Subject: Photo booth kiosk for events

Hello,

We hire out photo booths for parties and trade shows, and we want our own free-standing photo booth kiosk. A guest touches a large screen, looks at the camera and takes a print away. We expect to build about 100 a year. It is a mid-priced product: cost matters, but it must look good beside a buffet.

It has to take units that we already buy:
- a flat-fronted 24-inch touch monitor (glass 550 x 316 mm, 5 kg, VESA 100)
- an 8.4-inch monitor (glass 190 x 146 mm) and a small USB camera (M16 x 1 nose), for the back
- a reflex camera with an 18-55 mm lens (0.75 kg, 1/4-20 socket, 22 x 15 mm sensor); the body will change over the years
- a photo printer, 338 long, 272 wide and 168 mm high, 10 kg. Paper goes in and 102 x 152 mm prints come out at its front.

It should stand on no more than 750 x 600 mm, stay under 1.2 m high so that it doesn't block the room, and weigh under 60 kg. Children and wheelchair users must reach the whole touch area, so keep that between 0.4 and 1.2 m. The camera must frame the head of a 1.9 m adult who stands 1.5 to 2.5 m away.

We wrap each booth in printed film, so the visible faces should be plain. One attendant with a key changes the paper without tools; guests must not get in. For transport the foot must come off.

It works indoors, up to 30 °C, from one 230 V socket, at 500 W or less, and needs Wi-Fi. Drinks will be spilt on it. It must meet IEC 62368-1, and not tip under a level push at its top of a fifth of its weight, also when opened for service. Allow for 100 N from a guest leaning on the screen, 100 N on the edge of an open service door, and 100 N of push or pull where prints are taken.

Regards

The designer's answer:

**What the brief fixes**

The 24-inch glass sets the width: 550 mm, a 1 mm gap each side and a 12 mm rim each side make 576, so the body is 600 wide. It is 800 high on legs with 230 mm exposed. This puts the picture between 504 and 804 mm above the floor, and the top at 1,045 mm.

The hard cases are a push at the top, 100 N on the open door's edge, 100 N at the print window, and a drink poured into the booth. At 100 a year no large mould pays for itself, so the shell has to come from sheet.

**Which way the printer faces**

Facing the guest, the printer needs 338 mm, about 82 mm for a print trough and 36 mm for its mains plug: 456 mm inside. The body would grow by about 100 mm, and the front would need a paper hatch. Turned sideways, the printer with tray, slides and ribs takes 313 mm of depth. A 360 mm deep body holds that, and prints leave through a 300 x 192 mm bay in the right side.

Paper goes in at the printer's front, which a hand can't reach through the bay. So the printer rides on a tray that slides out 150 mm. The tray's front then lifts off its four pins and leaves the printer's face open.

**Standing up to a push**

Two legs on a 46 mm deep bar look light, but such a bar tips at 23/1,045, or 2% of the weight. I put the bar on a 5 mm steel plate, 660 x 500 mm, with pads 233 mm before and behind the centre and 313 mm to each side. Its front and back edges are hollowed for toes. Its 10.5 kg also lies where weight helps.

Fore and aft, 233/1,045 gives 22% of the weight if the mass is central. The open door moves it back by about 20 of the 24 mm that the limit allows. Sideways, the limit of a fifth lets the centre of mass move 313 - 209 = 104 mm. Drawn out by the 315 mm that its slides allow, the loaded tray, about 13.8 kg, would shift it by 82 to 92 mm, depending on the final mass. Drawn in, that tray's centre of mass already stands about 70 mm right of the middle, which adds 18 to 21 mm. At 53 kg that makes 100 of the 104 mm; at 47 kg it would be too much. So a screw over the rear rib stops the tray at 150 mm, which still brings the printer's face 60 mm outside; loading paper there has to be tried. At 47 kg the tray then uses 13.8 x 220 / 47 = 65 of the 104 mm, and tipping the booth by its front takes about 870 N. That leaves the open door, with 4 mm to spare, as the tightest case. Four 9 mm holes take floor anchors where a booth stays in one place.

The legs are 35 x 2 mm steel tube. With 100 N at the top, each bends by 100 x 1,030 / 2 = 51,500 N·mm, over 1,619 mm³: 32 MPa. One M8 screw at each end holds a leg.

**The shell**

Band, floor, door and front panel are 2 mm 5052 aluminium, laser cut and welded. The band weighs 3.8 kg; in steel of that gauge it would be over 11 kg. Extruded 6063 rims, bent to hoops, cover the band's edges and round off the body's front and back. A 3 mm channel welded over the floor makes a box that takes the legs.

Since the faces get wrapped, fans, speakers, mains inlet, lock and antenna all work through the floor. Metal blocks radio, so the Wi-Fi antenna is a small dome under the floor.

**A door that can be leaned on**

The rear door turns on a 660 mm piano hinge whose knuckle fills the seam, so no finger gets in. A slotted acetal stay stops it at 110°. With 100 N at the edge, the stay pulls 100 x 570 / 80.5 = 708 N. Across its slot that is 708 / (13.6 x 8) = 6.5 MPa.

The pull runs into a bar under the roof, and at the hinge into a 12 mm square jamb that follows the top corner. I estimate about 63 MPa there. In 6063-T6, like the rims, that would be a thin margin, since it yields at about 65 MPa beside a weld. So the jamb is 6061-T6, bent before ageing, which keeps over 100 MPa there.

A lock bar drops behind three keepers, with 4.5 mm of overlap. It lifts 10 mm by a finger through the floor, once the key has turned the cam off its foot. A pull on the door therefore never loads the lock.

**Aiming the camera**

The lens sits 876 mm high, so it has to look up. The cradle tilts 25° up and 10° down about an axis 16 mm behind the lens's nose, which keeps the nose in the port. At 28 mm focal length and full tilt, the frame at 1.5 m runs from 1.14 to 2.13 m, and at 2.5 m from 1.32 to 2.97 m. For other bodies the mount moves 20 mm up or down and 60 mm back.

- Tilt: the camera needs 7.4 N x 0.088 m = 0.65 N·m. A hand-tight M5 knob (0.5 N·m) clamps with about 500 N, and at 45 mm radius and 0.2 friction holds 4.5 N·m.
- Height: the mount weighs about 18 N. Each of two M6 knobs at 1.5 N·m holds about 250 N.
- Fore and aft: the travel is level, and one such knob holds it.

**The touch screen**

The monitor goes in from the front. A folded bridge between two aluminium T-tracks draws it back on to four seats behind the panel. If one seat takes the whole 100 N, it bends at its stud hole to 100 x 25 / 18.7 = 134 MPa, below the yield of 5052-H32, at least about 160 MPa.

**The tray and its window**

The tray is 1.5 mm steel on ball slides rated for 20 kg. A magnetic catch of about 40 N draws it home. A 6 mm plunger, reached only through the door, locks it; 100 N puts 3.5 MPa of shear on that pin. The open tray stops where an M4 screw on its side meets an M6 one over the rib: a pull of 100 N bends the M4 to 100 x 3.5 / 3.0 = 117 MPa, and the M6 to 100 x 8 / 10.7 = 75 MPa. With the M4 taken out through the open door, the tray comes right out for repair. Until that screw is back, the tray can run out 315 mm: at 47 kg the centre of mass then moves 13.8 x 385 / 47 = 113 mm, where 104 are allowed, and about 310 N down on the tray's front tips the booth. So a second person must hold the booth, unless it is anchored. A pull at the window's upper edge puts 100 x 142 / 60 = 237 N on the front's upper pair of pins. The black acrylic cover is held by magnets. Prints leave the printer 22 mm above the window's sill and fall into a trough that slopes away from the window.

**Mains, heat and spilt drinks**

The printer takes 300 W. The 12 V side takes at most 9 A, or about 125 W at the socket, so the peak is near 425 W. Two 80 mm fans blow in, and air leaves by the 2.5 mm gap round the door. At half their free flow, 64 m³/h, the peak warms the air by about 20 K. In a 30 °C room that makes 50 °C, while photo printers and cameras are usually rated to 35 or 40 °C.

Apart from the printer's plug, all mains terminals stand in a welded room with a 30 mm sill, a lid with drip skirts, and drains. What runs over the printer would reach its plug, so a folded aluminium hood covers that. It is taped to the printer's top, and a spare printer needs one too. It hangs 70 mm above the folding arm, and the plug draws out below it. The trough drains outside that room. The printer's leads follow the tray on a folding arm of two 200 mm links. Door and camera leads have slack loops.

**Bought parts**

Besides your units, I buy the computer, antenna, USB hub, supply, inlet, fans, speakers, slides, hinge, lock, catch, plunger, knobs and fasteners. The control board is our own.

**Assembly and service**

The shell's sheets get their clinched fixings, and are then welded and powder coated. Floor equipment goes in next, then the legs and foot with the body on its side. Port, tracks, screen, shelf and camera follow, then the door, and last the tray through the bay, followed by the M4 screw that stops it. Shims under the slides take up welding scatter. Two screws release the foot for transport.

**Check against the brief**

- Footprint 660 x 500 mm of the 750 x 600 allowed, height 1,045 mm of 1,200: met.
- Mass: met. The estimate is 47 kg; adding up the pieces gives nearer 53 kg, and the limit is 60 kg.
- Touch area 504 to 804 mm, within 400 to 1,200: met, though tall adults will stoop.
- Framing a 1.9 m adult: to be tested; the angles worked above cover it. At full tilt the port may cut the picture's corners below about 28 mm.
- Your present units: met. Later camera bodies: to be tested. One must reach no more than 82 mm to either side of its socket, and a lens that ends less than 104 mm in front of the socket stands back from the port.
- Paper without tools: to be tested at the tray's travel of 150 mm.
- Plain faces, keyed access, removable foot: met. The door needs about 0.57 m free behind the booth.
- 230 V and 500 W: met, at about 425 W.
- 30 °C rooms: not shown. The 50 °C worked above has to be set against the ratings of your printer, camera and screens; where it exceeds them, the booth needs larger fans and a wider air outlet.
- Spills, Wi-Fi and IEC 62368-1: to be tested.
- Tipping: to be tested, first with the door open, where the sums leave only 4 mm. The open tray is no step; at 47 kg I estimate that 870 N down on its front tips a booth that isn't anchored. Not met at 47 kg while the tray's stop screw is out for repair and the tray is out by 315 mm: 310 N is then enough, so the booth must be held or anchored. This stays open, as below.
- 100 N on screen and print window: to be tested; the seats and the locking pin hold by the sums above.
- 100 N on the door: to be tested; the jamb holds by the estimate above.
- 100 a year: met, with no large moulds. Cost: not costed.

**Open points**

Two trials come first: loading paper with the tray out by 150 mm, and the push at the top with the door open. If either fails, the tray or the foot plate has to change.

The push with the stop screw out already fails by the sums at 47 kg. A plate 690 mm wide, with its pads 15 mm further out on each side, would allow 119 mm for the 113; it isn't drawn yet.

design.py (build123d, millimetres) builds the pieces and their assembly, and ends with product, the parts list, where each made piece names the folder of its shop programs. Its other words: bodies: what moves as one, the first standing still; joins: how the copies of a body hold; joints: a tree, each at 0 in the pose drawn; after: joints that move first; holds_by: the pair that keeps a setting, or hand, or load; stops: copies that meet at the end of a range; loops: pins that close a linkage; cables: drawn only; order: each copy with the way it comes from, and how far; show: about six seconds of the product at work; comes_out: pulls right out; along: threaded on before the wire is fixed; bends: pressed aside as the other moves; in_place: wound, tied or threaded where it sits; carries: the load of its use; yearly: how many are made in a year; spec: the ratings, loads, sizes and flows of such a product; aside: pushed off its place meanwhile; drives: what moves each axis. Part 1 of 4:

FILE: design.py
"""Photo booth kiosk: a welded aluminium box on two legs, with a camera"""

import math

from build123d import *


# ---------------------------------------------------------------- sheet and screw sizes
SHEET, SHEET_R = 2, 2  # aluminium sheet and its bend radius
PLATE, PLATE_R = 3, 4  # brackets in aluminium or steel
STEEL, STEEL_R = 1.5, 1.5  # the tray's steel sheet
FIT_UP = 0.1  # gap in a welded seam
EDGE_BREAK = 0.3  # at 45 degrees, on the cut edges of door, front panel, floor, bay, print window and foot plate that a hand meets
PITCH = {2.5: 0.45, 3: 0.5, 4: 0.7, 5: 0.8, 6: 1, 8: 1.25}
CLEAR = {2.5: 2.9, 3: 3.4, 4: 4.5, 5: 5.5, 6: 6.6, 8: 9}  # ISO 273, medium
CLINCH = {2.5: (4.2, 6.3, 1.5), 3: (4.2, 6.3, 1.5), 4: (5.4, 7.9, 2), 5: (6.4, 8.7, 2), 6: (8.7, 11, 4)}  # shank, body, height
STUD_HOLE = {4: 6, 5: 7}  # clears the flange of an ISO 13918 weld stud
COAT_PLAY = 0.6  # on the diameter, where one powder-coated piece goes into another
SHOULDER, SHOULDER_HOLE = (5, 4), 5.4  # across and long: the small shoulder screws of lock bar and cable arm
STANDOFF_D, STANDOFF_L = 4.2, 8
GUIDE_D = 6
GUIDE_W = GUIDE_D + 0.3  # slots that the tips of guide screws run in

# ---------------------------------------------------------------- stand
FOOT_W, FOOT_BAR, FOOT_T, FOOT_EDGE_R = 580, 46, 6, 5
FOOT_PLATE, FOOT_PLATE_T, FOOT_CORNER = (660, 500), 5, 20  # the bar alone would fall over; on this plate the booth bears a push of a fifth of its weight at its top, with the tray out
FOOT_LOBE, FOOT_HOLLOW = 60, 55  # only the plate's corners reach out: its sides draw in to the bar's ends, and its front and back leave room for toes
ANCHOR_D, ANCHOR_INSET = 9, 44  # for M8 floor anchors, where the booth stays in one place
FOOT_HOLE, FOOT_SINK = 11, 17.92  # for an ISO 10642 M8 head
PAD_D, PAD_H, PAD_INSET = 30, 4, 17
LEG_D, LEG_PITCH, LEG_FREE = 35, 345, 230
LEG_WALL, LEG_THREAD = 2, 8
PLUG_COLLAR, PLUG_L, PLUG_D = 4, 20, LEG_D - 2 * LEG_WALL - 0.2  # one in each end of a leg
SOCKET_D = LEG_D + 2  # a loose hole through floor and beam; one screw draws the leg up to the flange over it
FLANGE, FLANGE_BOLTS = (80, 64), (60, 44)
LEAD_IN = 0.5
FOOT_TOP = PAD_H + FOOT_PLATE_T + FOOT_T
LEG_XS = (-LEG_PITCH / 2, LEG_PITCH / 2)

# ---------------------------------------------------------------- body
WIDTH, HEIGHT, DEPTH, CORNER_R = 600, 800, 360, 55
RIM_W, RIM_FACE, RIM_EDGE_R = 12, 6, 5
RIM_DEEP, RIM_TONGUE, RIM_BUTT = 12, 5, 0.4  # the band lies on the rim's tongue
RIM_LIP, PANEL_LAP = 2, 4.5  # the front panel lies behind the rim's lip, and is stitch welded from inside
FLOOR_W = 480  # the band's seams lie in the underside
BEAM_L, BEAM_W, BEAM_H = 577, 84, 30
BEAM_WEB_L = 582  # between its bends the web runs on to the band and is welded across, which shuts the box at both ends
TAB_L, TAB_PITCH, TAB_COUNT, TAB_PLAY = 36, LEG_PITCH / 6, 7, 1.5  # each flank of the beam stands in slots of the floor, and is plug welded from below
BOTTOM = FOOT_TOP + LEG_FREE
TOP, MIDDLE, FLOOR = BOTTOM + HEIGHT, BOTTOM + HEIGHT / 2, BOTTOM + SHEET
FRONT, BACK, WALL = -DEPTH / 2, DEPTH / 2, WIDTH / 2 - SHEET
BAND_D = DEPTH - 2 * RIM_FACE
PANEL_FACE, PANEL_BACK = FRONT + RIM_LIP, FRONT + RIM_LIP + SHEET
LEG_L = LEG_FREE + SHEET + BEAM_H - 2 * PLUG_COLLAR

# ---------------------------------------------------------------- screens
MAIN_GLASS, MAIN_Z, MAIN_BEZEL = (550, 316), TOP - 391, 8
REAR_GLASS, REAR_Z, REAR_BEZEL = (190, 146), TOP - 265, 5
SCREEN_PROUD, SCREEN_GAP, PANE_T, PANE_GAP = 0.5, 0.5, 1, 1
MAIN_GAP, GASKET_HUG = 1, 1.2  # the main screen goes in from the front, and its gasket hugs its sides
SCREEN_LIP, SCREEN_SLAB = (6, 8), 14  # the gaskets and the rear screen's chassis, behind the panels
MAIN_BOX, REAR_BOX = (440, 250, 24), (150, 100, 16)  # electronics on the screens' backs
GASKET_T, GASKET_SET = 3, 2  # foam, free and squeezed
RETAINER_W, RETAINER_HEEL, RETAINER_REACH, RETAINER_TOE = 34, 20, 17, 19
MAIN_RETAINERS, REAR_RETAINERS = (2, 500), (2, 110)  # count and pitch in a row; the main screen's four hand a guest's push to the rim
VESA = 100  # VESA MIS-D, M4
BRIDGE_H, BRIDGE_SKIRT, BRIDGE_LUG, BRIDGE_SCREWS, BRIDGE_SLOT = 130, 16, 70, 44, 14  # carries the main screen from the tracks
BRIDGE_WINDOWS = ((-145, 140), (0, 70), (145, 140))  # middle and width; the screen's plugs pass through them
SCREEN_BACK = GASKET_SET + SCREEN_SLAB

# ---------------------------------------------------------------- camera ports
LENS_Z, PORT_LINE, PORT_D, PORT_BORE = TOP - 169, 85, 79, 56
PORT_PROUD = 5.5
PORT_WASHER, PORT_SET = 2, 1.6  # rubber, free and squeezed
PORT_THREAD, PORT_PITCH, PORT_RELIEF = 74, 1, (72.4, 2)
PORT_ROOM, PORT_WALL, PORT_FLARE = 69, 1.5, 1  # the lens stands in the ring, 6 behind its bore, and sees 42 degrees to each side
INSERT_D, INSERT_T, INSERT_PCD, INSERT_HOLE = 88, 4.5, 81, 3  # the ring's nut, with two holes for a pin spanner
COLLAR_D, COLLAR_BORE, COLLAR_T = 86, 61.5, 12  # open-cell foam that hugs the lens as far back as its tilt axis, and keeps stray light out
EYE_Z, EYE_D, EYE_PROUD, EYE_THREAD = TOP - 156, 29, 3.5, 16
EYE_SPIGOT, EYE_SUNK, EYE_PITCH = 20, 1.7, 1
WEBCAM_D, WEBCAM_L, WEBCAM_NOSE = 26, 28, 5

# ---------------------------------------------------------------- bay, tray and printer
BAY, BAY_R, BAY_Z, BAY_GAP, COVER_T = (300, 192), 2, BOTTOM + 166, 1, 5
COVER_R, COVER_BEVEL, WINDOW_R, WINDOW_BEVEL = 3.5, 3, 2, 2
WINDOW, WINDOW_Z = (160, 36), BOTTOM + 215  # passes a 152 wide print
MAGNET_D, MAGNET_T, MAGNETS = 10, 3, (230, 150)
PEGS, PEG_POCKET = ((-60, -40), (60, -40)), 7.6  # they locate the cover, one way up only
SLIDE_L, SLIDE_H, SLIDE_DEEP, SLIDE_T, SLIDE_INNER_H, SLIDE_BALL, SLIDE_TRAVEL = 450, 35, 10, 1.2, 26.6, 4, 315
SLIDE_PLAY, SHIM = 0.5, 0.8  # side space that each slide needs; shims of 0 to 1.6 set it, and take up welding and coats
TRAY_TRAVEL, TRAVEL_X, TRAVEL_UP, TRAVEL_D, TRAVEL_L = 150, 208, 8, 6, 16  # a screw over the rear rib stops the tray before its slides do, since right out it could tip the booth
RIB_EAR, TRAY_EAR = (40, 17), (30, 16)  # they carry that screw and the one that meets it: width, and height over the rib and over the tray's side
EAR_SCREW, EAR_HEAD = (4, 5), 7  # it goes in once the tray is home, since the tray couldn't pass the stop with it
TRAY_EAR_X = TRAVEL_X - TRAY_TRAVEL - (TRAVEL_D + EAR_HEAD) / 2
SLIDE_FIXED_HOLES, SLIDE_MOVING_HOLES, SLIDE_HOLE = (37, 229, 421), (35, 225, 415), 4.3  # back from the front end
LANCE_X, LANCE_H, LATCH_Y, LATCH_W, LATCH_L, LATCH_T, LATCH_TAIL = -60, 4.8, 7, 4, 50, 0.6, 90  # the slide's stop and release lever
TRAY_W, TRAY_H, TRAY_Z, TRAY_LIP = 284, 44, BOTTOM + 74, 170
LIP_STUD = (45, 30)  # for the earth lead
TRAY_FRONT_H, TRAY_FRONT_FLANGE, TRAY_FRONT_PLAY, TRAY_FRONT_LIFT = 180, 32, 0.5, 78  # it lifts off for paper and ribbon
TRAY_FRONT_RETURN = 16  # its top and bottom edges are folded back too, and stiffen it about the window
PIN_D, PIN_L, PIN_BACK, PIN_ZS = 7.1, 4, 16, (17, 77)  # the front hangs on two self-clinching M4 standoffs a side; the printer passes between them
PIN_SLOT = PIN_D + COAT_PLAY
PIN_EAR, PIN_EAR_OVER = (32, 64), 14  # the tray's sides rise to the upper pins: length at the top and at the root, and height over the pin
GUSSET_W, GUSSET_ZS = 54, (34, 80, 150)  # above the slide's nut the front's flanges widen, and carry a push at the window to the pins
TRAY_DRAIN, TRAY_DRAIN_AT = (8, 60), (221, 70)  # what is poured into the well leaves the tray here, beyond the mains room
WELL_L, WELL_TAB = 82, 16  # from the tray's front to the printer, which the well doesn't touch
WELL_BED, WELL_SLOPE, WELL_WALL = 75, 20, 14  # the bed falls away from the window, so that prints stack and stay in
PRINTER, PRINTER_FEET, PRINTER_FOOT_D, PRINTER_STANCE = (338, 272, 168), 4, 20, (288, 232)
BUFFER, BUFFER_T, BUFFER_SET = (50, 20), 10, 7  # foam that pushes the printer's front feet against their stops
PRINTER_STOP = (14, 36)
HOOD_W, HOOD_LAP, HOOD_OVER, HOOD_SKIRT = 60, 40, 8, 18  # keeps drips off the printer's mains plug: its width, its hold on the printer's top, its reach past the plug and its drop
STRAP_X, STRAP_W, STRAP_T, STRAP_Y, STRAP_SLOT = 40, 25, 1.2, 122, 8  # holds the printer down in transport
PRINT, PRINT_TRAVEL, PRINT_DROP = (102, 152, 0.25), 110, 22  # 4 x 6 inch; it leaves the printer above the window's sill
RIB_END, RIB_LEG, RIB_DEEP, RIB_HEEL = -168, (-153, -128), 48, 20
BAR, BAR_Z, BAR_LUG, BAR_SCREWS, BAR_DROP = 28, TRAY_Z + 6, 26, 14, 18  # ties the ribs and carries the catch and the bolt
BOLT_Y, BOLT_THREAD, BOLT_PITCH, BOLT_L, BOLT_PIN, BOLT_TRAVEL = 118, 12, 1.5, 20, 6, 6  # index plunger that locks the tray from inside
BOLT_HEX, BOLT_KNOB = (14, 7), (25, 24)  # across and high
BOSS_D, BOSS_SPIGOT, TONGUE_W, TONGUE_HOLE = 22, 16, 24, 8
CATCH, CATCH_BLOCK, CATCH_EAR, CATCH_HOLES = (46, 14, 13), 24, 3, 35
TRAY_FACE = WIDTH / 2 - COVER_T
TRAY_BED = TRAY_Z + STEEL
PRINTER_FACE = TRAY_FACE - STEEL - WELL_L
TRAY_END = PRINTER_FACE - PRINTER[0] - BUFFER_SET - STEEL
TRAY_FRONT_Z = TRAY_BED + 2 * STEEL_R + TRAY_FRONT_H / 2
SLIDE_X, SLIDE_Z = TRAY_FACE - 2, TRAY_Z + 24
SLIDE_SPACE = SLIDE_DEEP + SLIDE_PLAY
RIB_Y, RIB_TOP = TRAY_W / 2 + SLIDE_SPACE + SHIM, TRAY_Z + TRAY_H
PRINT_Z = WINDOW_Z - WINDOW[1] / 2 + PRINT_DROP
WELL_PLANE = Plane.XY.rotated((0, -WELL_SLOPE, 0))  # the well's bed, about the window's sill
BAR_X = TRAY_END - 2 - BAR / 2
BAR_HOLES = [(BAR_X + side * BAR_SCREWS / 2, BAR_Z - BAR_DROP) for side in (-1, 1)]
CATCH_X = TRAY_END - 7.4

# ---------------------------------------------------------------- cable arm
ARM_L, ARM_W, ARM_XS, ARM_Y, ARM_Z = 200, 20, (-205, -160), 45, RIB_TOP + 8  # two links fold behind the tray, and carry its cables over the catch bar
ARM_GAP, ARM_WASHER = CLINCH[4][2], 0.8  # each link turns on a clinch nut, under a nylon washer
EAR_W, EAR_OVER, EAR_CLIP = 42, 10, 22  # the ears of catch bar and tray take a pivot and a clip each
ARM_CLIP_D, ARM_CLIP_REACH, ARM_POST = 10, 12, 12  # the clips grip cord, USB lead and earth lead together
ARM_ANGLE = math.degrees(math.acos((ARM_XS[1] - ARM_XS[0]) / 2 / ARM_L))
EAR_ZS = (ARM_Z - ARM_GAP, ARM_Z + PLATE)  # their tops

# ---------------------------------------------------------------- door
DOOR_GAP = 2.5  # the cooling air leaves by it
DOOR_OPEN = 110
HINGE_L, HINGE_W, HINGE_T, HINGE_PIN, HINGE_ROLL = 660, 40, 1.5, 3, 30  # a piano hinge, whose knuckle fills the seam at every angle, so that no finger gets in
HINGE_PLAY, HINGE_SCREWS, HINGE_HOLE = 0.5, (6, 120), 10  # beside the knuckle; count and pitch of its screws, and their distance from its pin
JAMB, JAMB_RETURN = 12, 60  # the square bar behind the rim that it is screwed to; it follows the top corner, where the stay's pull goes round, and ends under the roof, clear of the stay's screw
TUBE, TUBE_WALL, STILE_XS, RAIL_LOW = 15, 1.5, (-247, 175), 26  # stiffening frame, from the hinge to the keepers
STAY_ARM, STAY_BACK, STAY_W, STAY_T, STAY_PLAY = 160, 60, 22, 8, 0.4  # a slotted link under the roof stops the open door; its pins stand so far from the hinge
STAY_PIN, STAY_THREAD, STAY_HEAD, STAY_WASHER = (8, 10), (6, 11), (13, 5.5), (16, 8.4, 1.6)  # ISO 7379 shoulder screws on ISO 7089 washers
STAY_LUG_L = 40
SEAT_L, SEAT_T, SEAT_PIN, SEAT_TURN = 200, 20, 65, 130  # a square bar in line with the open stay spreads its pull into the roof; its pin stands so far from its middle
SEAT_TAPPED, SEAT_DRILLED = 14, 17
STOP, STOP_T, STOP_X, STOP_PITCH, STOP_SCREW = (19, 90), 6, 285, 300, 30  # the door shuts on three stops, which guide the lock bar; the shelves pass inside them
DOOR_FOAM, DOOR_FOAM_T, DOOR_FOAM_AT = (40, 36), 20, (130, BOTTOM + 45)  # presses on the mains guard, and springs the freed door 14 ajar
LOCK_X, LOCK_Y, LOCK_D, LOCK_FLAT, LOCK_L, CAM_L, CAM_W, CAM_T = 221, 112, 19, 16, 20, 35, 16, 2  # in the underside; its cam lies over the lock bar's foot
LOCK_BAR_W, LOCK_BAR_LIFT, LOCK_BAR_LUG, LOCK_BAR_KNEE, LOCK_BAR_FOOT = 16, 10, 15, 30, (24, 38)  # its three lugs drop behind the keepers' teeth
FINGER_Y, FINGER_D = 151, 24  # once it is unlocked, a finger lifts the bar through this hole
KEEPER_X, KEEPER_L, KEEPER_H, KEEPER_STUDS, KEEPER_DROP, KEEPER_PLAY = 273, 46, 18, (19, 37), 1.5, 0.5
TOOTH_H, TOOTH_LAND, TOOTH_RAMP = 6, 1, 9.5  # the ramp, of 32 degrees, lifts the bar as the door is pushed shut
DOOR_BACK = BACK - SHEET
STOP_ZS = [MIDDLE + k * STOP_PITCH for k in (-1, 0, 1)]
LOCK_BAR_Y, LOCK_BAR_Z = DOOR_BACK - STOP_T, BOTTOM + LOCK_L - 0.3  # its face, and the top of its foot
DOOR_EARTH = (-200, BOTTOM + 100)
DOOR_CLIP = (-140, MIDDLE + 40)
KNUCKLE = HINGE_PIN + 2 * HINGE_T
HINGE_X, HINGE_Y = RIM_W - WIDTH / 2 + HINGE_PLAY + KNUCKLE / 2, DOOR_BACK - HINGE_T + KNUCKLE / 2
JAMB_FACE, JAMB_Y = HINGE_X + HINGE_PIN / 2, HINGE_Y - KNUCKLE / 2 - HINGE_PLAY - JAMB / 2
JAMB_UPRIGHT, JAMB_R = (HINGE_L + HEIGHT) / 2 - CORNER_R, CORNER_R - RIM_TONGUE - JAMB / 2  # its straight length, and its bend's centre line
STAY_X, STAY_YS, STAY_Z = HINGE_X + STAY_ARM, (DOOR_BACK - 1.5 * TUBE, HINGE_Y - STAY_BACK), TOP - SHEET - SEAT_T - STAY_PIN[1]  # its pins on door and roof, and its washers' seats
STAY_L = (Vector(STAY_ARM, STAY_YS[0] - HINGE_Y).rotate(Axis.Z, DOOR_OPEN) - Vector(STAY_ARM, -STAY_BACK)).length
RAIL_X, RAIL_ZS = (STILE_XS[0] - TUBE / 2, STILE_XS[1] + TUBE / 2), (BOTTOM + RAIL_LOW, STAY_Z - TUBE / 2)
RAIL_L, STILE_L = RAIL_X[1] - RAIL_X[0], RAIL_ZS[1] - RAIL_ZS[0] - TUBE

# ---------------------------------------------------------------- tracks, shelves and camera mount
TRACK_Y, TRACK_Z, TRACK_L = -25, BOTTOM + 263, 410  # the right bracket's foot keeps the shut tray's front from lifting
TRACK_W, TRACK_BODY, TRACK_H, TRACK_FLANGE, TRACK_SCREWS = 48, 18, 12, 3, (33, 370)
BRACKET_W, BRACKET_H = 64, 12  # carries a track and stiffens the wall
GROOVE_W, GROOVE_LIP, GROOVE_DEEP = 11.5, 3, 9.2  # takes slot 6 T-nuts
SHELF_LUG, SHELF_LUG_H, SHELF_SKIRT = 80, 68, 18
END_GAP, END_FOOT, END_SCREW, END_PITCH, END_ADJUST = 10, 38, 22, 50, 4  # each cross member's left end is an angle on slots, which is set to the tracks by 4 either way
CAMERA_SHELF_D, CAMERA_SHELF_Z, PIN_UP, KNOB_UP = 134, LENS_Z - 110, 16, 50
RACK_D, RACK_Z, RACK_SCREWS = 190, BOTTOM + 303, (30, KNOB_UP)  # the equipment shelf
RISE, REACH = 20, 60  # they bring the lens of any body into the port
TILT_UP, TILT_DOWN = 25, 10  # from the floor it looks up at a standing adult 1.5 m away; from a table, down at a child
TILT_BACK, CHEEK_R, CHEEK_SHOULDER, CHEEK_PLAY = 16, 7, -14, 0.4  # the tilt axis crosses the lens so far behind its nose that the nose swings clear of the port's bore
CRADLE_W, CRADLE_Y, CRADLE_TAIL = 170, (17, 56), (70, 121)  # about the tilt axis; the camera swings down between the cheeks
SADDLE_Y, SADDLE_H, SADDLE_PIN, SADDLE_KNOB = (30, 128), 18, 84, 114  # about the tilt axis
SADDLE_NECK = ((8, -60), (52, -58))  # it passes between the main screen and the camera's cables
ARC_R, ARC_ANGLE = 45, -35  # where the tilt knob sits
TILT_PIN, TILT_PLAY, TILT_HEAD, TILT_HEAD_T, TILT_TIP = 6, 0.05, 10, 2, 2
E_CLIP_GROOVE, E_CLIP_D, E_CLIP_T = 4, 9, 0.7  # DIN 6799
MAT, MAT_T, MAT_Y = (54, 48), 2, 7
TRIPOD_D, TRIPOD_PITCH, TRIPOD_L = 6.35, 1.27, 10  # 1/4-20 UNC to ISO 1222
CAMERA_X, CAMERA_Y, CAMERA_H, AXIS_H = (-78, 51), (-34, 26), 78, 40  # reflex body about its tripod socket
LENS_D, LENS_FRONT, LENS_GLASS = 66, 104, 36  # 18-55 mm zoom with a 58 mm filter thread
TRACK_FACE = WALL - BRACKET_H - TRACK_H
MEMBER_X = (END_GAP - TRACK_FACE, TRACK_FACE - SHEET - SHEET_R - 2)  # the ends of the cross members' channels
BRIDGE_REACH = TRACK_Y - PANEL_BACK - SCREEN_BACK - MAIN_BOX[2]
TILT_Y, TRIPOD_Y = PANEL_BACK + TILT_BACK, PANEL_BACK + LENS_FRONT
CRADLE_TOP = LENS_Z - AXIS_H - MAT_T
SADDLE_W = CRADLE_W + CHEEK_PLAY + 2 * PLATE
SADDLE_X = -CHEEK_PLAY / 2  # the knob draws the right cheeks together
ARC_AT = (ARC_R * math.cos(math.radians(ARC_ANGLE)), ARC_R * math.sin(math.radians(ARC_ANGLE)))
TILT_GRIP = 2 * PLATE + CHEEK_PLAY + 0.1

# ---------------------------------------------------------------- electrics
ROW_Y, FAN_XS, SPEAKER_XS = -100, (-190, 190), (-70, 70)  # they work through the floor, and both fans blow in
FAN, FAN_T, FAN_HOLES, FAN_BORE, FAN_HUB, FAN_FLANGE, FAN_ARM = 80, 25, 71.5, 76.4, 35, 4, 3
SPEAKER, SPEAKER_HOLES, SPEAKER_DEEP, SPEAKER_MAGNET, SPEAKER_RIM = 66, 53, 33, 45, 0.8
BAFFLE, BAFFLE_BORE, BAFFLE_T, BAFFLE_HOLE = 76, 60, 8, 6  # closed-cell foam, squeezed to 6, seals each speaker's flange to the floor
GRILLE_SLOT, GRILLE_WEB, FAN_RINGS, SPEAKER_RINGS = 5, 4, (20, 27.5, 35), (10, 17.5, 25)
MAINS_Y, GUARD_X, GUARD_W, GUARD_H = 98, (-117, 174), 104, 58
SILL_H, GUARD_SKIRT, GUARD_STUDS, GUARD_STUD_Z = 30, 46, (-70, 90), 20  # wall and sill are welded all round, and keep a spilt drink from the mains
EAVE, FRONT_EAVE = 5, 11  # the lid stands out past the wall; at the front, far enough to be drawn back off its studs
DRIP_SKIRT, VENT_SKIRT = 9, 32  # its skirts hang below the wall's edge, and below the vents
DRAIN, DRAINS = (40, 5), ((-80, 160, 0), (30, 160, 0), (140, 160, 0), (-138, 120, 90), (228, 70, 90))  # place and turn: what runs in round the door, or off the lid, runs out here
ROOM_DRAIN, ROOM_DRAINS = (30, 3), ((-90, 56, 0), (-50, 56, 0), (-10, 56, 0), (-106, 116, 90), (60, 98, 90), (160, 98, 90))  # they drain the mains room and let its air out; none lies under a terminal
INLET_X, INLET_Y, INLET_CUT, INLET_SCREWS, INLET_T, INLET_BEHIND = -78, 116, (27.5, 47.5), 40, 3, 24  # IEC 60320 C14
STRIP_AT, STRIP, STRIP_PITCH, STRIP_BODY, STRIP_WAY, STRIP_POST = (-28, 128), (23, 16.5, 13), 8, 6.4, 3.4, 12
SUPPLY_X, SUPPLY, SUPPLY_HOLES, SUPPLY_STEP, SUPPLY_PITCH = 89, (159, 97, 30), (117, 77), 17, 9.5
SUPPLY_SPACER = (6, 3.2, 6)  # it stands clear of a wet floor
EARTH_STUDS = ((-30, 90), (-155, 76))  # for the inlet and the strip, and for the leads of door and tray
GLAND_YS, GLAND_Z, GLAND_D = (88, 62), FLOOR + 38, 12  # for the printer's cord, and for the 12 V cable, which keeps to the front wall
VENT, VENT_Z, VENT_PITCH, VENT_COUNT = (18, 4), 41, 9, 9  # in the right wall, behind the lid's skirt; the fans' pressure drives air through them
COMPUTER, COMPUTER_AT, COMPUTER_HOLES = (128, 128, 44), (-10, -50), 75  # VESA 75
SMA_AT, SMA_THREAD, SMA_PITCH, SMA_L, SMA_GRIP = (30, 34), 6.35, 0.706, 8, 5  # the computer's RP-SMA socket, 1/4-36 UNS, in its left side
SMA_NUT, SMA_FERRULE = (7.9, 8), (4.5, 10)  # across and long
ANTENNA_AT, ANTENNA_D, ANTENNA_H = (LEG_XS[0], 125), 19, 10  # the metal body shuts radio in, so the Wi-Fi antenna sits under the floor, behind the left leg
ANTENNA_THREAD, ANTENNA_PITCH, ANTENNA_STEM, ANTENNA_NUT = 10, 0.75, 10, (16, 5)  # its hole and its nut pass the plug of its lead
HUB, HUB_AT, HUB_HOLES = (140, 44, 24), (195, -30), 100
BOARD, BOARD_AT, BOARD_HOLES = (140, 90, 1.6), (-160, -25), (130, 80)
BOARD_PLUGS = {"J1": (-50, 35), "J2": (-28, 35), "J3": (-10, 35), "J4": (8, 35), "J5": (26, 35), "J6": (48, 35),
               "J7": (-50, -37), "J8": (-36, -37), "J9": (-8, -37), "J10": (6, -37), "J11": (26, -37)}
# Each kind of lead has a connector that fits no other's header: width, depth, height, height with its plug, and the headers of this kind
CONNECTORS = {"XT30": (10.2, 5.2, 10.7, 18, ("J1",)), "VH": (7.9, 8.5, 10, 16.5, ("J2", "J3", "J4", "J5")), "Micro-Fit": (9.7, 7.4, 10, 17.5, ("J6",)),
              "XH2": (7.4, 5.8, 7, 9.8, ("J7", "J8")), "PH": (5.9, 4.5, 6, 8, ("J9", "J10")), "XH3": (9.9, 5.8, 7, 9.8, ("J11",))}
HEADER_WALL, HEADER_FLOOR, HEADER_KEY = 0.7, 1.5, 2
HEADER_PINS = {"XT30": (5, 1.8), "VH": (3.96, 1.7)}  # pitch and hole; the board's holes under 1.5 are left to its layout
GROMMET_HOLE, GROMMET_BORE, GROMMET_D, GROMMETS = 25, 22, 28, ((-245, 42), (-245, -92))
CLIP_D, CLIP_T, CLIP_REACH, RACK_CLIPS = 12, 1.2, 14, ((-150, 45), (120, 45))
BOARD_Z = RACK_Z - SHEET + STANDOFF_L
SUPPLY_SCREWS = [(SUPPLY_X + i * SUPPLY_HOLES[0] / 2, MAINS_Y + j * SUPPLY_HOLES[1] / 2) for i in (-1, 1) for j in (-1, 1)]

# Plugs: the shell that enters the socket, then the moulded grip (width, height, length; one size across if round)
PLUGS = {"USB A": ((12, 4.5, 9), (16, 8, 24)), "USB B": ((8, 7.3, 9), (12, 11, 24)), "USB mini": ((6.8, 3, 6), (10, 7, 18)),
         "HDMI": ((13.9, 4.45, 8), (20, 10, 24)), "DC": ((5.5, 9.5), (10, 24)), "Small DC": ((4, 9.5), (8, 20)), "Jack": ((3.5, 14), (8, 20)), "C13": ((23, 15.5, 16), (28, 20, 36))}
# Sockets of the bought units: kind, place on the unit, the way that they face
SOCKETS = {
    "Computer": {name: (kind, (x, COMPUTER[1] / 2, COMPUTER[2] / 2), (0, 1, 0)) for name, kind, x in
                 (("sound", "Jack", -54), ("power", "DC", -38), ("rear video", "HDMI", -14), ("main video", "HDMI", 14), ("hub", "USB A", 44))},
    "Hub": {"computer": ("USB B", (-HUB[0] / 2, 6, HUB[2] / 2), (-1, 0, 0)), "power": ("DC", (-HUB[0] / 2, -10, HUB[2] / 2), (-1, 0, 0)),
            **{name: ("USB A", (19 * k, HUB[1] / 2, HUB[2] / 2), (0, 1, 0)) for k, name in enumerate(("rear camera", "printer", "touch", "camera", "spare 1", "spare 2", "spare 3"), -3)}},
    "Main screen": {name: (kind, (x, SCREEN_BACK + MAIN_BOX[2], 20), (0, 1, 0)) for name, kind, x in (("power", "DC", -120), ("video", "HDMI", 14), ("touch", "USB B", 150))},
    "Rear screen": {name: (kind, (x, SCREEN_BACK + REAR_BOX[2], -30), (0, 1, 0)) for name, kind, x in (("power", "DC", 50), ("video", "HDMI", 20))},
    "Camera": {name: (kind, (CAMERA_X[1], 5, z), (1, 0, 0)) for name, kind, z in (("data", "USB mini", 48), ("power", "Small DC", 26))},
    "Printer": {name: (kind, (-PRINTER[0], y, z), (-1, 0, 0)) for name, kind, y, z in (("mains", "C13", 100, 135), ("data", "USB B", 87, 100))},
}

UP = (Align.CENTER, Align.CENTER, Align.MIN)
DOWN = (Align.CENTER, Align.CENTER, Align.MAX)


# ================================================================ helpers
def grid(pitch, centre=(0, 0)):
    """The four corners of a hole pattern."""
    return [(centre[0] + i * pitch[0] / 2, centre[1] + j * pitch[1] / 2) for i in (-1, 1) for j in (-1, 1)]


def row(count, pitch):
    return [(k - (count - 1) / 2) * pitch for k in range(count)]


def facing(at, way, x_dir=None):
    """A place whose z points along way."""
    return Plane(at, x_dir or ((0, 1, 0) if way[0] else (1, 0, 0)), way).location


def folded(plane, points, thickness, radius):
    """The section of sheet that is folded along a line through its middle."""
    with BuildSketch(plane, mode=Mode.PRIVATE) as section:
        with BuildLine():
            FilletPolyline(*points, radius=radius + thickness / 2)
        trace(line_width=thickness)
    return section.sketch


def outline(inset):
    """The body's front outline, drawn in by inset."""
    return RectangleRounded(WIDTH - 2 * inset, HEIGHT - 2 * inset, CORNER_R - inset)


def grille(rings):
    """Curved slots, too narrow for a finger."""
    with BuildSketch(mode=Mode.PRIVATE) as slots:
        for r in rings:
            web = math.degrees((GRILLE_SLOT + GRILLE_WEB) / r)
            with BuildLine(mode=Mode.PRIVATE) as arcs:
                for k in range(4):
                    CenterArc((0, 0), r, 90 * k + web / 2, 90 - web)
            for arc in arcs.edges():
                SlotArc(arc, GRILLE_SLOT)
    return slots.sketch


def plug_section(size):
    return Circle(size[0] / 2) if len(size) == 2 else RectangleRounded(size[0], size[1], size[1] / 5)


def sockets(unit):
    """The hollows that a bought unit's plugs go into."""
    with BuildPart(mode=Mode.PRIVATE) as hollows:
        for kind, at, way in SOCKETS[unit].values():
            with BuildSketch(Plane(facing(at, way))):
                plug_section(PLUGS[kind][0])
            extrude(amount=-PLUGS[kind][0][-1] - 0.5)
    return hollows.part


# ================================================================ stand
def make_foot_plate():
    half_w, half_d = (size / 2 for size in FOOT_PLATE)
    with BuildPart() as foot:
        with BuildSketch() as plan:
            Rectangle(*FOOT_PLATE)
            for edge, half_chord, deep, turn in ((half_w, half_d - FOOT_LOBE, half_w - FOOT_W / 2, 0), (half_d, half_w - FOOT_LOBE, FOOT_HOLLOW, 90)):
                radius = (half_chord**2 + deep**2) / (2 * deep)
                with PolarLocations(edge - deep + radius, 2, start_angle=turn):
                    Circle(radius, mode=Mode.SUBTRACT)
            fillet(plan.vertices(), FOOT_CORNER)
            with GridLocations(*(size - 2 * ANCHOR_INSET for size in FOOT_PLATE), 2, 2):
                Circle(ANCHOR_D / 2, mode=Mode.SUBTRACT)
        extrude(amount=FOOT_PLATE_T)
        with Locations(*[facing((x, 0, 0), (0, 0, -1)) for x in LEG_XS]):
            CounterSinkHole(FOOT_HOLE / 2, FOOT_SINK / 2, counter_sink_angle=90)
    return foot.part


def make_foot_bar():
    """The legs stand on it, and it spreads their load across the plate."""
    with BuildPart() as bar:
        with BuildSketch():
            SlotOverall(FOOT_W, FOOT_BAR)
        extrude(amount=FOOT_T)
        fillet(bar.edges().group_by(Axis.Z)[-1], FOOT_EDGE_R)
        with Locations(*[(x, 0) for x in LEG_XS]):
            Hole(CLEAR[LEG_THREAD] / 2)
    return bar.part


def make_leg():
    with BuildPart() as leg:
        with BuildSketch():
            Circle(LEG_D / 2)
            Circle(LEG_D / 2 - LEG_WALL, mode=Mode.SUBTRACT)
        extrude(amount=LEG_L)
    return leg.part


def make_leg_plug():
    with BuildPart() as plug:
        Cylinder(LEG_D / 2, PLUG_COLLAR, align=UP)
        Cylinder(PLUG_D / 2, PLUG_L, align=UP)
        chamfer(plug.edges().group_by(Axis.Z)[-1], 2 * LEAD_IN)
        Hole(LEG_THREAD / 2)
    return plug.part


def make_socket_flange():
    """Closes the socket in the beam; the leg bears on its underside."""
    with BuildPart() as flange:
        with BuildSketch():
            RectangleRounded(*FLANGE, 8)
            Circle(CLEAR[LEG_THREAD] / 2, mode=Mode.SUBTRACT)
            with GridLocations(*FLANGE_BOLTS, 2, 2):
                Circle(CLEAR[6] / 2, mode=Mode.SUBTRACT)
        extrude(amount=FOOT_T)
    return flange.part


# ================================================================ shell
def make_band():
    """Roof and sides in one strip, about the body's middle."""
    with BuildPart() as band:
        with BuildSketch(Plane.XZ):
            outline(0)
            RectangleRounded(WIDTH - 2 * SHEET, HEIGHT - 2 * SHEET, CORNER_R - SHEET, mode=Mode.SUBTRACT)
            with Locations((0, -HEIGHT / 2)):
                Rectangle(FLOOR_W, 4 * SHEET, mode=Mode.SUBTRACT)
        extrude(amount=BAND_D / 2, both=True)
        with BuildSketch(Plane.YZ.offset(WALL)):
            with Locations((0, BAY_Z - MIDDLE)):
                RectangleRounded(*BAY, BAY_R)
        extrude(amount=SHEET, mode=Mode.SUBTRACT)
    return band.part


def rim_section():
    """Across the rim: inward from the body's outside, and back from its face."""
    with BuildSketch(mode=Mode.PRIVATE) as section:
        Polygon((0, 0), (RIM_W, 0), (RIM_W, RIM_LIP), (RIM_TONGUE, RIM_LIP), (RIM_TONGUE, RIM_DEEP),
                (SHEET + FIT_UP, RIM_DEEP), (SHEET + FIT_UP, RIM_FACE), (0, RIM_FACE), align=None)
        fillet(section.vertices().sort_by_distance((0, 0, 0))[0], RIM_EDGE_R)
    return section.sketch


def make_rim():
    """An extruded edge section bent to a hoop, with its butt joint at the bottom. Its face lies on y = 0."""
    x, z = WIDTH / 2, HEIGHT / 2
    with BuildPart() as rim:
        with BuildLine(Plane.XZ) as path:
            FilletPolyline((RIM_BUTT / 2, -z), (x, -z), (x, z), (-x, z), (-x, -z), (-RIM_BUTT / 2, -z), radius=CORNER_R)
        sweep(Plane((RIM_BUTT / 2, 0, -z), (0, 0, 1), (-1, 0, 0)) * rim_section(), path.wire())
    return rim.part


def make_front_panel():
    with BuildPart() as panel:
        with BuildSketch(Plane.XZ):
            outline(RIM_W - PANEL_LAP)
            with Locations((0, MAIN_Z - MIDDLE)):
                RectangleRounded(*(size + 2 * MAIN_GAP for size in MAIN_GLASS), 2, mode=Mode.SUBTRACT)
            with Locations((0, LENS_Z - MIDDLE)):
                Circle((PORT_THREAD + COAT_PLAY) / 2, mode=Mode.SUBTRACT)
        extrude(amount=-SHEET)
    return panel.part


FAN_STUDS = [at for x in FAN_XS for at in grid((FAN_HOLES, FAN_HOLES), (x, ROW_Y))]
SPEAKER_POSTS = [at for x in SPEAKER_XS for at in grid((SPEAKER_HOLES, SPEAKER_HOLES), (x, ROW_Y))]
INLET_BOLTS = [(INLET_X + side * INLET_SCREWS / 2, INLET_Y) for side in (-1, 1)]
STRIP_BOLTS = [(STRIP_AT[0], STRIP_AT[1] + side * STRIP_PITCH / 2) for side in (-1, 1)]
SOCKET_BOLTS = [at for x in LEG_XS for at in grid(FLANGE_BOLTS, (x, 0))]


def make_floor():
    """The underside takes every opening that the visible faces are spared."""
    with BuildPart() as floor:
        with BuildSketch():
            Rectangle(FLOOR_W, BAND_D)
            for xs, rings in ((FAN_XS, FAN_RINGS), (SPEAKER_XS, SPEAKER_RINGS)):
                slots = grille(rings)
                with Locations(*[(x, ROW_Y) for x in xs]):
                    add(slots, mode=Mode.SUBTRACT)
            for places, d in (([(x, 0) for x in LEG_XS], SOCKET_D), (FAN_STUDS + list(EARTH_STUDS), 4), (SPEAKER_POSTS + STRIP_BOLTS, STANDOFF_D),
                              (INLET_BOLTS, CLINCH[3][0]), (SUPPLY_SCREWS, CLEAR[3]), ([(LOCK_X, FINGER_Y)], FINGER_D), ([ANTENNA_AT], ANTENNA_THREAD + COAT_PLAY)):
                with Locations(*places):
                    Circle(d / 2, mode=Mode.SUBTRACT)
            with Locations((INLET_X, INLET_Y)):
                RectangleRounded(*INLET_CUT, 1.5, mode=Mode.SUBTRACT)
            with Locations((LOCK_X, LOCK_Y)):
                add(lock_section(0.4), rotation=90, mode=Mode.SUBTRACT)
            with GridLocations(TAB_PITCH, BEAM_W - PLATE, TAB_COUNT, 2):
                RectangleRounded(TAB_L + TAB_PLAY, PLATE + TAB_PLAY, 1, mode=Mode.SUBTRACT)
            for size, drains in ((DRAIN, DRAINS), (ROOM_DRAIN, ROOM_DRAINS)):
                for x, y, turn in drains:
                    with Locations((x, y)):
                        SlotOverall(*size, rotation=turn, mode=Mode.SUBTRACT)
        extrude(amount=SHEET)
    return floor.part


def make_floor_beam():
    """A channel that the floor closes into a box, on tabs that are welded from below; its ends follow the band's corners, and flanks and web are welded to them."""
    y, z = (BEAM_W - PLATE) / 2, BEAM_H - PLATE / 2
    with BuildPart() as beam:
        extrude(folded(Plane.YZ, [(-y, 0), (-y, z), (y, z), (y, 0)], PLATE, PLATE_R), BEAM_L / 2, both=True)
        with Locations((0, 0, z)):
            Box(BEAM_WEB_L, BEAM_W - 2 * (PLATE + PLATE_R), PLATE)
        with BuildSketch(Plane.XZ):
            with Locations((0, MIDDLE - FLOOR)):
                outline(SHEET)
        extrude(amount=BEAM_W, both=True, mode=Mode.INTERSECT)
        with GridLocations(TAB_PITCH, BEAM_W - PLATE, TAB_COUNT, 2):
            Box(TAB_L, PLATE, SHEET, align=DOWN)
        with Locations(*[(x, 0) for x in LEG_XS]):
            Hole(SOCKET_D / 2)
        with Locations(*SOCKET_BOLTS):
            Hole(CLINCH[6][0] / 2)
    return beam.part


def make_rib():
    """Carries one slide of the tray, from the right wall to a leg on the floor."""
    top = RIB_TOP - FLOOR
    low = top - RIB_DEEP
    with BuildPart() as rib:
        with BuildSketch(Plane.XZ) as shape:
            Polygon((RIB_LEG[0], 0), (RIB_LEG[1], 0), (RIB_LEG[1], low), (WALL, low), (WALL, top), (RIB_END, top),
                    (RIB_END, low - RIB_HEEL), (RIB_LEG[0], low - RIB_HEEL), align=None)
            fillet(shape.vertices().filter_by(lambda v: v.Y > 0 and v.X < WALL), 4)
            with Locations((TRAVEL_X, top)):
                RectangleRounded(RIB_EAR[0], 2 * RIB_EAR[1], 6)  # both ribs are alike, but only the rear one takes the travel stop
            with Locations((TRAVEL_X, top + TRAVEL_UP)):
                Circle(CLINCH[TRAVEL_D][0] / 2, mode=Mode.SUBTRACT)
            with Locations(*[(SLIDE_X - back, SLIDE_Z - FLOOR) for back in SLIDE_FIXED_HOLES], *[(x, z - FLOOR) for x, z in BAR_HOLES]):
                Circle(CLINCH[4][0] / 2, mode=Mode.SUBTRACT)
        extrude(amount=PLATE / 2, both=True)
    return rib.part


def make_catch_bar():
    """Screwed between the ribs once the legs are on, with a raised ear for the cable arm; its top lies on z = 0."""
    lug, bed = RIB_Y - SHIM - PLATE / 2, -PLATE / 2
    web, top, pivot = -BAR / 2 - 2 * PLATE_R, EAR_ZS[0] - BAR_Z - PLATE / 2, ARM_XS[0] - BAR_X
    with BuildPart() as bar:
        extrude(folded(Plane.YZ, [(-lug, -BAR_LUG), (-lug, bed), (lug, bed), (lug, -BAR_LUG)], PLATE, PLATE_R), BAR / 2, both=True)
        fillet(bar.edges().filter_by(Axis.Y).group_by(Axis.Z)[0], 3)
        with Locations(*[facing((x - BAR_X, 0, -BAR_DROP), (0, 1, 0)) for x, z in BAR_HOLES]):
            Hole(CLEAR[4] / 2)
        with Locations(*[(CATCH_X - BAR_X, side * CATCH_HOLES / 2) for side in (-1, 1)]):
            Hole(CLINCH[3][0] / 2)
        with Locations((0, BOLT_Y)):
            Hole(BOSS_SPIGOT / 2 + FIT_UP)
        extrude(folded(Plane.XZ.offset(EAR_OVER - ARM_Y), [(-BAR / 2, bed), (web, bed), (web, top), (pivot - EAR_OVER, top)], PLATE, PLATE_R), EAR_W, dir=(0, 1, 0))
        fillet(bar.edges().filter_by(Axis.Z).group_by(Axis.X)[0], 5)
        for y, d in ((ARM_Y, CLINCH[4][0]), (ARM_Y + EAR_CLIP, PIN_D)):
            with Locations((pivot, y, top)):
                Cylinder(d / 2, PLATE, mode=Mode.SUBTRACT)
    return bar.part


def make_bolt_boss():
    """Welded into the catch bar, whose top lies on z = 0."""
    with BuildPart() as boss:
        Cylinder(BOSS_D / 2, BOLT_L - PLATE, align=UP)
        chamfer(boss.edges().group_by(Axis.Z)[-1], LEAD_IN)
        Cylinder(BOSS_SPIGOT / 2, PLATE, align=DOWN)
        Hole(BOLT_THREAD / 2)
    return boss.part


def strip(size, thickness, corner=1):
    with BuildPart() as flat:
        with BuildSketch():
            RectangleRounded(*size, corner)
        extrude(amount=thickness)
    return flat.part


def washer(outside, bore, thickness):
    with BuildPart() as ring:
        with BuildSketch():
            Circle(outside / 2)
            Circle(bore / 2, mode=Mode.SUBTRACT)
        extrude(amount=thickness)
    return ring.part


def make_door_stop():
    with BuildPart() as stop:
        add(strip(STOP, STOP_T))
        with Locations((0, STOP_SCREW)):
            Hole(4 / 2)
    return stop.part


def make_door_foam():
    return strip(DOOR_FOAM, DOOR_FOAM_T)


# ================================================================ door
def make_door():
    with BuildPart() as door:
        with BuildSketch(Plane.XZ):
            outline(RIM_W + DOOR_GAP)
            with Locations((0, REAR_Z - MIDDLE)):
                RectangleRounded(*(size + 2 * SCREEN_GAP for size in REAR_GLASS), 1 + SCREEN_GAP, mode=Mode.SUBTRACT)
            with Locations((0, EYE_Z - MIDDLE)):
                Circle((EYE_SPIGOT + COAT_PLAY) / 2, mode=Mode.SUBTRACT)
            with Locations((HINGE_X, 0)):
                RectangleRounded(KNUCKLE + 2 * HINGE_PLAY, HINGE_L + 2 * HINGE_PLAY, 1, mode=Mode.SUBTRACT)
        extrude(amount=SHEET)
    return door.part


def make_door_stile():
    with BuildPart() as stile:
        with BuildSketch():
            Rectangle(TUBE, TUBE)
            Rectangle(TUBE - 2 * TUBE_WALL, TUBE - 2 * TUBE_WALL, mode=Mode.SUBTRACT)
        extrude(amount=STILE_L / 2, both=True)
    return stile.part


def make_door_rail():
    """Solid, since the stay pulls on it."""
    with BuildPart() as rail:
        with BuildSketch():
            Rectangle(TUBE, TUBE)
        extrude(amount=RAIL_L / 2, both=True)
    return rail.part


def make_hinge_jamb():
    """Bent to the rim's top corner, then aged to T6 and welded behind the rim's lip; the hinge lies on x = 0."""
    x, foot = -JAMB / 2, -HINGE_L / 2
    top = foot + JAMB_UPRIGHT + JAMB_R
    with BuildPart() as jamb:
        extrude(folded(Plane.XZ, [(x, foot), (x, top), (x + JAMB_R + JAMB_RETURN, top)], JAMB, JAMB_R - JAMB / 2), JAMB / 2, both=True)
        with Locations(*[facing((0, HINGE_Y - HINGE_HOLE - JAMB_Y, z), (1, 0, 0)) for z in row(*HINGE_SCREWS)]):
            Hole(4 / 2)
    return jamb.part


def make_stay_seat():
    """Welded under the roof; it carries the pin that the stay slides on."""
    with BuildPart() as seat:
        Box(SEAT_L, SEAT_T, SEAT_T)
        with Locations(facing((SEAT_PIN, 0, -SEAT_T / 2), (0, 0, -1))):
            Hole(STAY_THREAD[0] / 2, SEAT_TAPPED)
            Hole((STAY_THREAD[0] - PITCH[STAY_THREAD[0]]) / 2, SEAT_DRILLED)
    return seat.part


def make_stay_lug():
    """Welded along the upper rail, about the pin that the stay turns on."""
    with BuildPart() as lug:
        Box(STAY_LUG_L, TUBE, TUBE)
        Hole(STAY_THREAD[0] / 2)
    return lug.part


def make_door_stay():
    """Runs along x from the door's pin; the far end of its slot is the door's stop."""
    slot, near, far = STAY_PIN[0] + STAY_PLAY, STAY_YS[0] - STAY_YS[1] - STAY_PIN[0] / 2, STAY_L - STAY_PLAY / 2
    with BuildPart() as stay:
        with BuildSketch():
            SlotCenterPoint((STAY_L / 2, 0), (0, 0), STAY_W)
            Circle(slot / 2, mode=Mode.SUBTRACT)
            SlotCenterPoint(((near + far) / 2, 0), (far, 0), slot, mode=Mode.SUBTRACT)
        extrude(amount=STAY_T)
    return stay.part


def make_keeper():
    """Hooks up behind a lug of the lock bar; the door's back lies on y = 0."""
    catch = -STOP_T - PLATE - KEEPER_PLAY
    nose = catch - TOOTH_LAND - TOOTH_RAMP
    with BuildPart() as keeper:
        extrude(folded(Plane.XY, [(-KEEPER_L, -PLATE / 2), (-PLATE / 2, -PLATE / 2), (-PLATE / 2, nose)], PLATE, PLATE), KEEPER_H, dir=(0, 0, -1))
        fillet(keeper.edges().filter_by(Axis.Y).group_by(Axis.X)[0], 4)
        with BuildSketch(Plane.YZ):
            Polygon((nose, 0), (catch, 0), (catch, TOOTH_H), (catch - TOOTH_LAND, TOOTH_H), align=None)
        extrude(amount=-PLATE)
        with Locations(*[facing((-back, 0, -KEEPER_H / 2), (0, 1, 0)) for back in KEEPER_STUDS]):
            Hole(STUD_HOLE[5] / 2)
    return keeper.part

def make_lock_bar():
    """Slides on the door's stops, which it meets on y = 0; the top of its foot lies on z = 0."""
    left, right, heel = STOP_X - LOCK_BAR_W / 2, STOP_X + LOCK_BAR_W / 2, LOCK_X - LOCK_BAR_FOOT[0] / 2
    lugs, low, inner = [z - LOCK_BAR_Z for z in STOP_ZS], LOCK_BAR_W / 2, 2 / 3 * LOCK_BAR_KNEE
    high, top = low + LOCK_BAR_W, lugs[-1] + STOP_SCREW + LOCK_BAR_LIFT
    with BuildPart() as bar:
        with BuildSketch(Plane.XZ):
            Polygon((heel, low), (right - LOCK_BAR_KNEE, low), (right, low + LOCK_BAR_KNEE), (right, top), (left, top),
                    (left, high + inner), (left - inner, high), (heel, high), align=None)
            with Locations(*[(left, z) for z in lugs]):
                RectangleRounded(2 * LOCK_BAR_LUG, LOCK_BAR_W, 2)
            with Locations(*[(STOP_X, z + STOP_SCREW - LOCK_BAR_LIFT / 2) for z in lugs]):
                SlotOverall(LOCK_BAR_LIFT + SHOULDER[0], SHOULDER_HOLE, rotation=90, mode=Mode.SUBTRACT)  # their ends are its stops
        extrude(amount=PLATE)
        extrude(folded(Plane.YZ.offset(heel), [(-LOCK_BAR_FOOT[1], -PLATE / 2), (-PLATE / 2, -PLATE / 2), (-PLATE / 2, low)], PLATE, PLATE), LOCK_BAR_FOOT[0], dir=(1, 0, 0))
        fillet(bar.edges().filter_by(Axis.Z).group_by(Axis.Y)[0], 4)
    return bar.part


# ================================================================ screens and ports
def chassis(glass):
    return [size + 2 * lip for size, lip in zip(glass, SCREEN_LIP)]


def gasket(glass, gap):
    with BuildPart() as foam:
        with BuildSketch():
            RectangleRounded(*chassis(glass), 2)
            RectangleRounded(*(size + 2 * gap for size in glass), 1, mode=Mode.SUBTRACT)
        extrude(amount=GASKET_T)
    return foam.part


def make_main_gasket():
    return gasket(MAIN_GLASS, -GASKET_HUG)


def make_rear_gasket():
    return gasket(REAR_GLASS, SCREEN_GAP)


def make_retainer():
    """A Z clip about its stud; the toe is a seat for the main screen, or presses the rear one on to its gasket."""
    web, toe = RETAINER_REACH - SHEET_R - SHEET / 2, SCREEN_BACK + SHEET / 2
    with BuildPart() as clip:
        extrude(folded(Plane.YZ, [(-RETAINER_HEEL, SHEET / 2), (web, SHEET / 2), (web, toe), (RETAINER_REACH + RETAINER_TOE, toe)], SHEET, SHEET_R), RETAINER_W / 2, both=True)
        ends = clip.edges().filter_by(Axis.Z).group_by(Axis.Y)
        fillet(ends[0] + ends[-1], 3)
        Hole(STUD_HOLE[4] / 2)
    return clip.part


def bridge_slots(reach):
    """They let the bridge draw the screen on to its seats."""
    with BuildSketch(Plane.YZ, mode=Mode.PRIVATE) as slots:
        with Locations(*[(reach, z) for z in row(2, BRIDGE_SCREWS)]):
            SlotOverall(BRIDGE_SLOT, CLEAR[6])
    return slots.sketch


def end_slots(plane):
    """In the foot of an end angle, whose outer face lies on x = 0."""
    with BuildSketch(plane, mode=Mode.PRIVATE) as slots:
        with Locations(*[(END_SCREW, across) for across in row(2, END_PITCH)]):
            SlotCenterToCenter(2 * END_ADJUST, CLEAR[4])
    return slots.sketch


def make_screen_bridge():
    """Bolted to the main screen's back, which lies on y = 0, and by its lug to the right track."""
    skirt, lug, bed = (BRIDGE_H - SHEET) / 2, TRACK_FACE - SHEET / 2, SHEET / 2
    with BuildPart() as bridge:
        extrude(folded(Plane.YZ.offset(MEMBER_X[0]), [(BRIDGE_SKIRT, -skirt), (bed, -skirt), (bed, skirt), (BRIDGE_SKIRT, skirt)], SHEET, SHEET_R), MEMBER_X[1] - MEMBER_X[0], dir=(1, 0, 0))
        extrude(folded(Plane.XY, [(0, bed), (lug, bed), (lug, BRIDGE_REACH + BRIDGE_SLOT)], SHEET, SHEET_R), BRIDGE_LUG / 2, both=True)
        fillet(bridge.edges().filter_by(Axis.X).group_by(Axis.Y)[-1], 6)
        with BuildSketch(Plane.XZ):
            for x, width in BRIDGE_WINDOWS:
                with Locations((x, 0)):
                    RectangleRounded(width, BRIDGE_LUG, 10)
            with GridLocations(VESA, VESA, 2, 2):
                Circle(CLEAR[4] / 2)
            with Locations(*[(END_SCREW - TRACK_FACE, z) for z in row(2, END_PITCH)]):
                Circle(CLINCH[4][0] / 2)
        extrude(amount=-SHEET, mode=Mode.SUBTRACT)
        extrude(bridge_slots(BRIDGE_REACH), TRACK_FACE, both=True, mode=Mode.SUBTRACT)
    return bridge.part


def make_bridge_end():
    """The bridge's left lug: it lies on the track at x = 0, and on the bridge at y = 0."""
    reach, middle = BRIDGE_REACH - SHEET, SHEET / 2
    with BuildPart() as end:
        extrude(folded(Plane.XY, [(END_FOOT, middle), (middle, middle), (middle, reach + BRIDGE_SLOT)], SHEET, SHEET_R), BRIDGE_LUG / 2, both=True)
        fillet(end.edges().filter_by(Axis.X).group_by(Axis.Y)[-1] + end.edges().filter_by(Axis.Y).group_by(Axis.X)[-1], 6)
        extrude(bridge_slots(reach), SHEET, both=True, mode=Mode.SUBTRACT)
        extrude(end_slots(Plane.XZ), SHEET, both=True, mode=Mode.SUBTRACT)
    return end.part


def make_port_ring():
    """Hollow, so that the lens stands right behind its bore. The panel's face lies on z = 0, and z points at the guest."""
    back, relief = -SHEET - INSERT_T, PORT_SET - PORT_RELIEF[1]
    with BuildPart() as ring:
        with Locations((0, 0, PORT_SET)):
            Cylinder(PORT_D / 2, PORT_PROUD - PORT_SET, align=UP)
            Cylinder(PORT_RELIEF[0] / 2, PORT_RELIEF[1], align=DOWN)
        with Locations((0, 0, back)):
            Cylinder(PORT_THREAD / 2, relief - back, align=UP)
        chamfer(ring.edges().group_by(Axis.Z)[-1], 3 * LEAD_IN)
        chamfer(ring.edges().group_by(Axis.Z)[0], LEAD_IN)
        with Locations((0, 0, back)):
            Cylinder(PORT_ROOM / 2, PORT_PROUD - PORT_WALL - back, align=UP, mode=Mode.SUBTRACT)
        with Locations((0, 0, PORT_PROUD)):
            CounterSinkHole(PORT_BORE / 2, PORT_BORE / 2 + PORT_FLARE, counter_sink_angle=90)
    return ring.part


def make_port_insert():
    """Screws on to the ring from inside, and clamps it to the panel, whose back lies on z = 0."""
    with BuildPart() as insert:
        Cylinder(INSERT_D / 2, INSERT_T, align=DOWN)
        Hole(PORT_THREAD / 2)
        with PolarLocations(INSERT_PCD / 2, 2):
            Hole(INSERT_HOLE / 2)
    return insert.part


def make_port_washer():
    return washer(PORT_LINE, PORT_RELIEF[0] + COAT_PLAY, PORT_WASHER)


def make_lens_collar():
    return washer(COLLAR_D, COLLAR_BORE, COLLAR_T)


def make_rear_ring():
    """The nut of the rear camera; the door's face lies on z = 0."""
    with BuildPart() as ring:
        Cylinder(EYE_D / 2, EYE_PROUD, align=UP)
        chamfer(ring.edges().group_by(Axis.Z)[-1], 2 * LEAD_IN)
        Cylinder(EYE_SPIGOT / 2, EYE_SUNK, align=DOWN)
        Hole(EYE_THREAD / 2)
    return ring.part


# ================================================================ tray
def make_tray():
    """Its underside lies on z = 0; a tongue runs back under the bolt, and an ear under the cable arm."""
    side, end, bed = (TRAY_W - STEEL) / 2, TRAY_END + STEEL / 2, STEEL / 2
    start, ear = TRAY_END + STEEL + STEEL_R + 2, EAR_ZS[1] - TRAY_Z - STEEL / 2
    nose, crown = TRAY_FACE - STEEL, PIN_ZS[1] + PIN_EAR_OVER
    with BuildPart() as tray:
        extrude(folded(Plane.YZ.offset(start), [(-side, TRAY_H), (-side, bed), (side, bed), (side, TRAY_H)], STEEL, STEEL_R), nose - start, dir=(1, 0, 0))
        extrude(folded(Plane.XZ, [(end, TRAY_H), (end, bed), (start, bed)], STEEL, STEEL_R), TRAY_LIP / 2, both=True)
        fillet(tray.edges().group_by(Axis.Z)[-1].filter_by(lambda e: e.length < 2 * STEEL and e.center().X < 0), 3)
        with BuildSketch(Plane.XZ.offset(side), Plane.XZ.offset(-side)) as ears:
            Polygon((nose - PIN_EAR[1], TRAY_H), (nose, TRAY_H), (nose, crown), (nose - PIN_EAR[0], crown), align=None)
            fillet(ears.vertices().group_by(Axis.Y)[-1], 5)
        extrude(amount=STEEL / 2, both=True)
        with BuildSketch(Plane.XZ.offset(-side)):
            with Locations((TRAY_EAR_X, TRAY_H)):
                RectangleRounded(TRAY_EAR[0], 2 * TRAY_EAR[1], 3)  # carries the screw that meets the travel stop
            with Locations((TRAY_EAR_X, TRAY_H + TRAVEL_UP)):
                Circle(CLINCH[EAR_SCREW[0]][0] / 2, mode=Mode.SUBTRACT)
        extrude(amount=STEEL / 2, both=True)
        with Locations(*[facing((SLIDE_X - back, 0, SLIDE_Z - TRAY_Z), (0, 1, 0)) for back in SLIDE_MOVING_HOLES]):
            Hole(CLINCH[4][0] / 2)
        with Locations(*[facing((TRAY_FACE - PIN_BACK, 0, z), (0, 1, 0)) for z in PIN_ZS]):
            Hole(PIN_D / 2)
        with Locations(facing((end, *LIP_STUD), (1, 0, 0))):
            Cylinder(4 / 2, STEEL, mode=Mode.SUBTRACT)
        extrude(folded(Plane.XZ.offset(EAR_OVER - ARM_Y), [(end, TRAY_H), (end, ear), (ARM_XS[1] - EAR_OVER, ear)], STEEL, STEEL_R), EAR_W, dir=(0, 1, 0))
        fillet(tray.edges().filter_by(Axis.Z).group_by(Axis.X)[0], 5)
        for y, d in ((ARM_Y, CLINCH[4][0]), (ARM_Y + EAR_CLIP, PIN_D)):
            with Locations((ARM_XS[1], y, ear)):
                Cylinder(d / 2, STEEL, mode=Mode.SUBTRACT)
        with BuildSketch():
            with Locations(*[(STRAP_X, s * (STRAP_Y + STRAP_SLOT / 2)) for s in (-1, 1)]):
                RectangleRounded(STRAP_W + 5, STRAP_SLOT, 2)
            with Locations(TRAY_DRAIN_AT):
                RectangleRounded(*TRAY_DRAIN, 2)
        extrude(amount=STEEL, mode=Mode.SUBTRACT)
        with BuildSketch():
            with Locations((BAR_X, BOLT_Y)):
                Rectangle(start - BAR_X, TONGUE_W, align=(Align.MIN, Align.CENTER))
                Circle(TONGUE_W / 2)
                Circle(TONGUE_HOLE / 2, mode=Mode.SUBTRACT)
        extrude(amount=STEEL)
    return tray.part
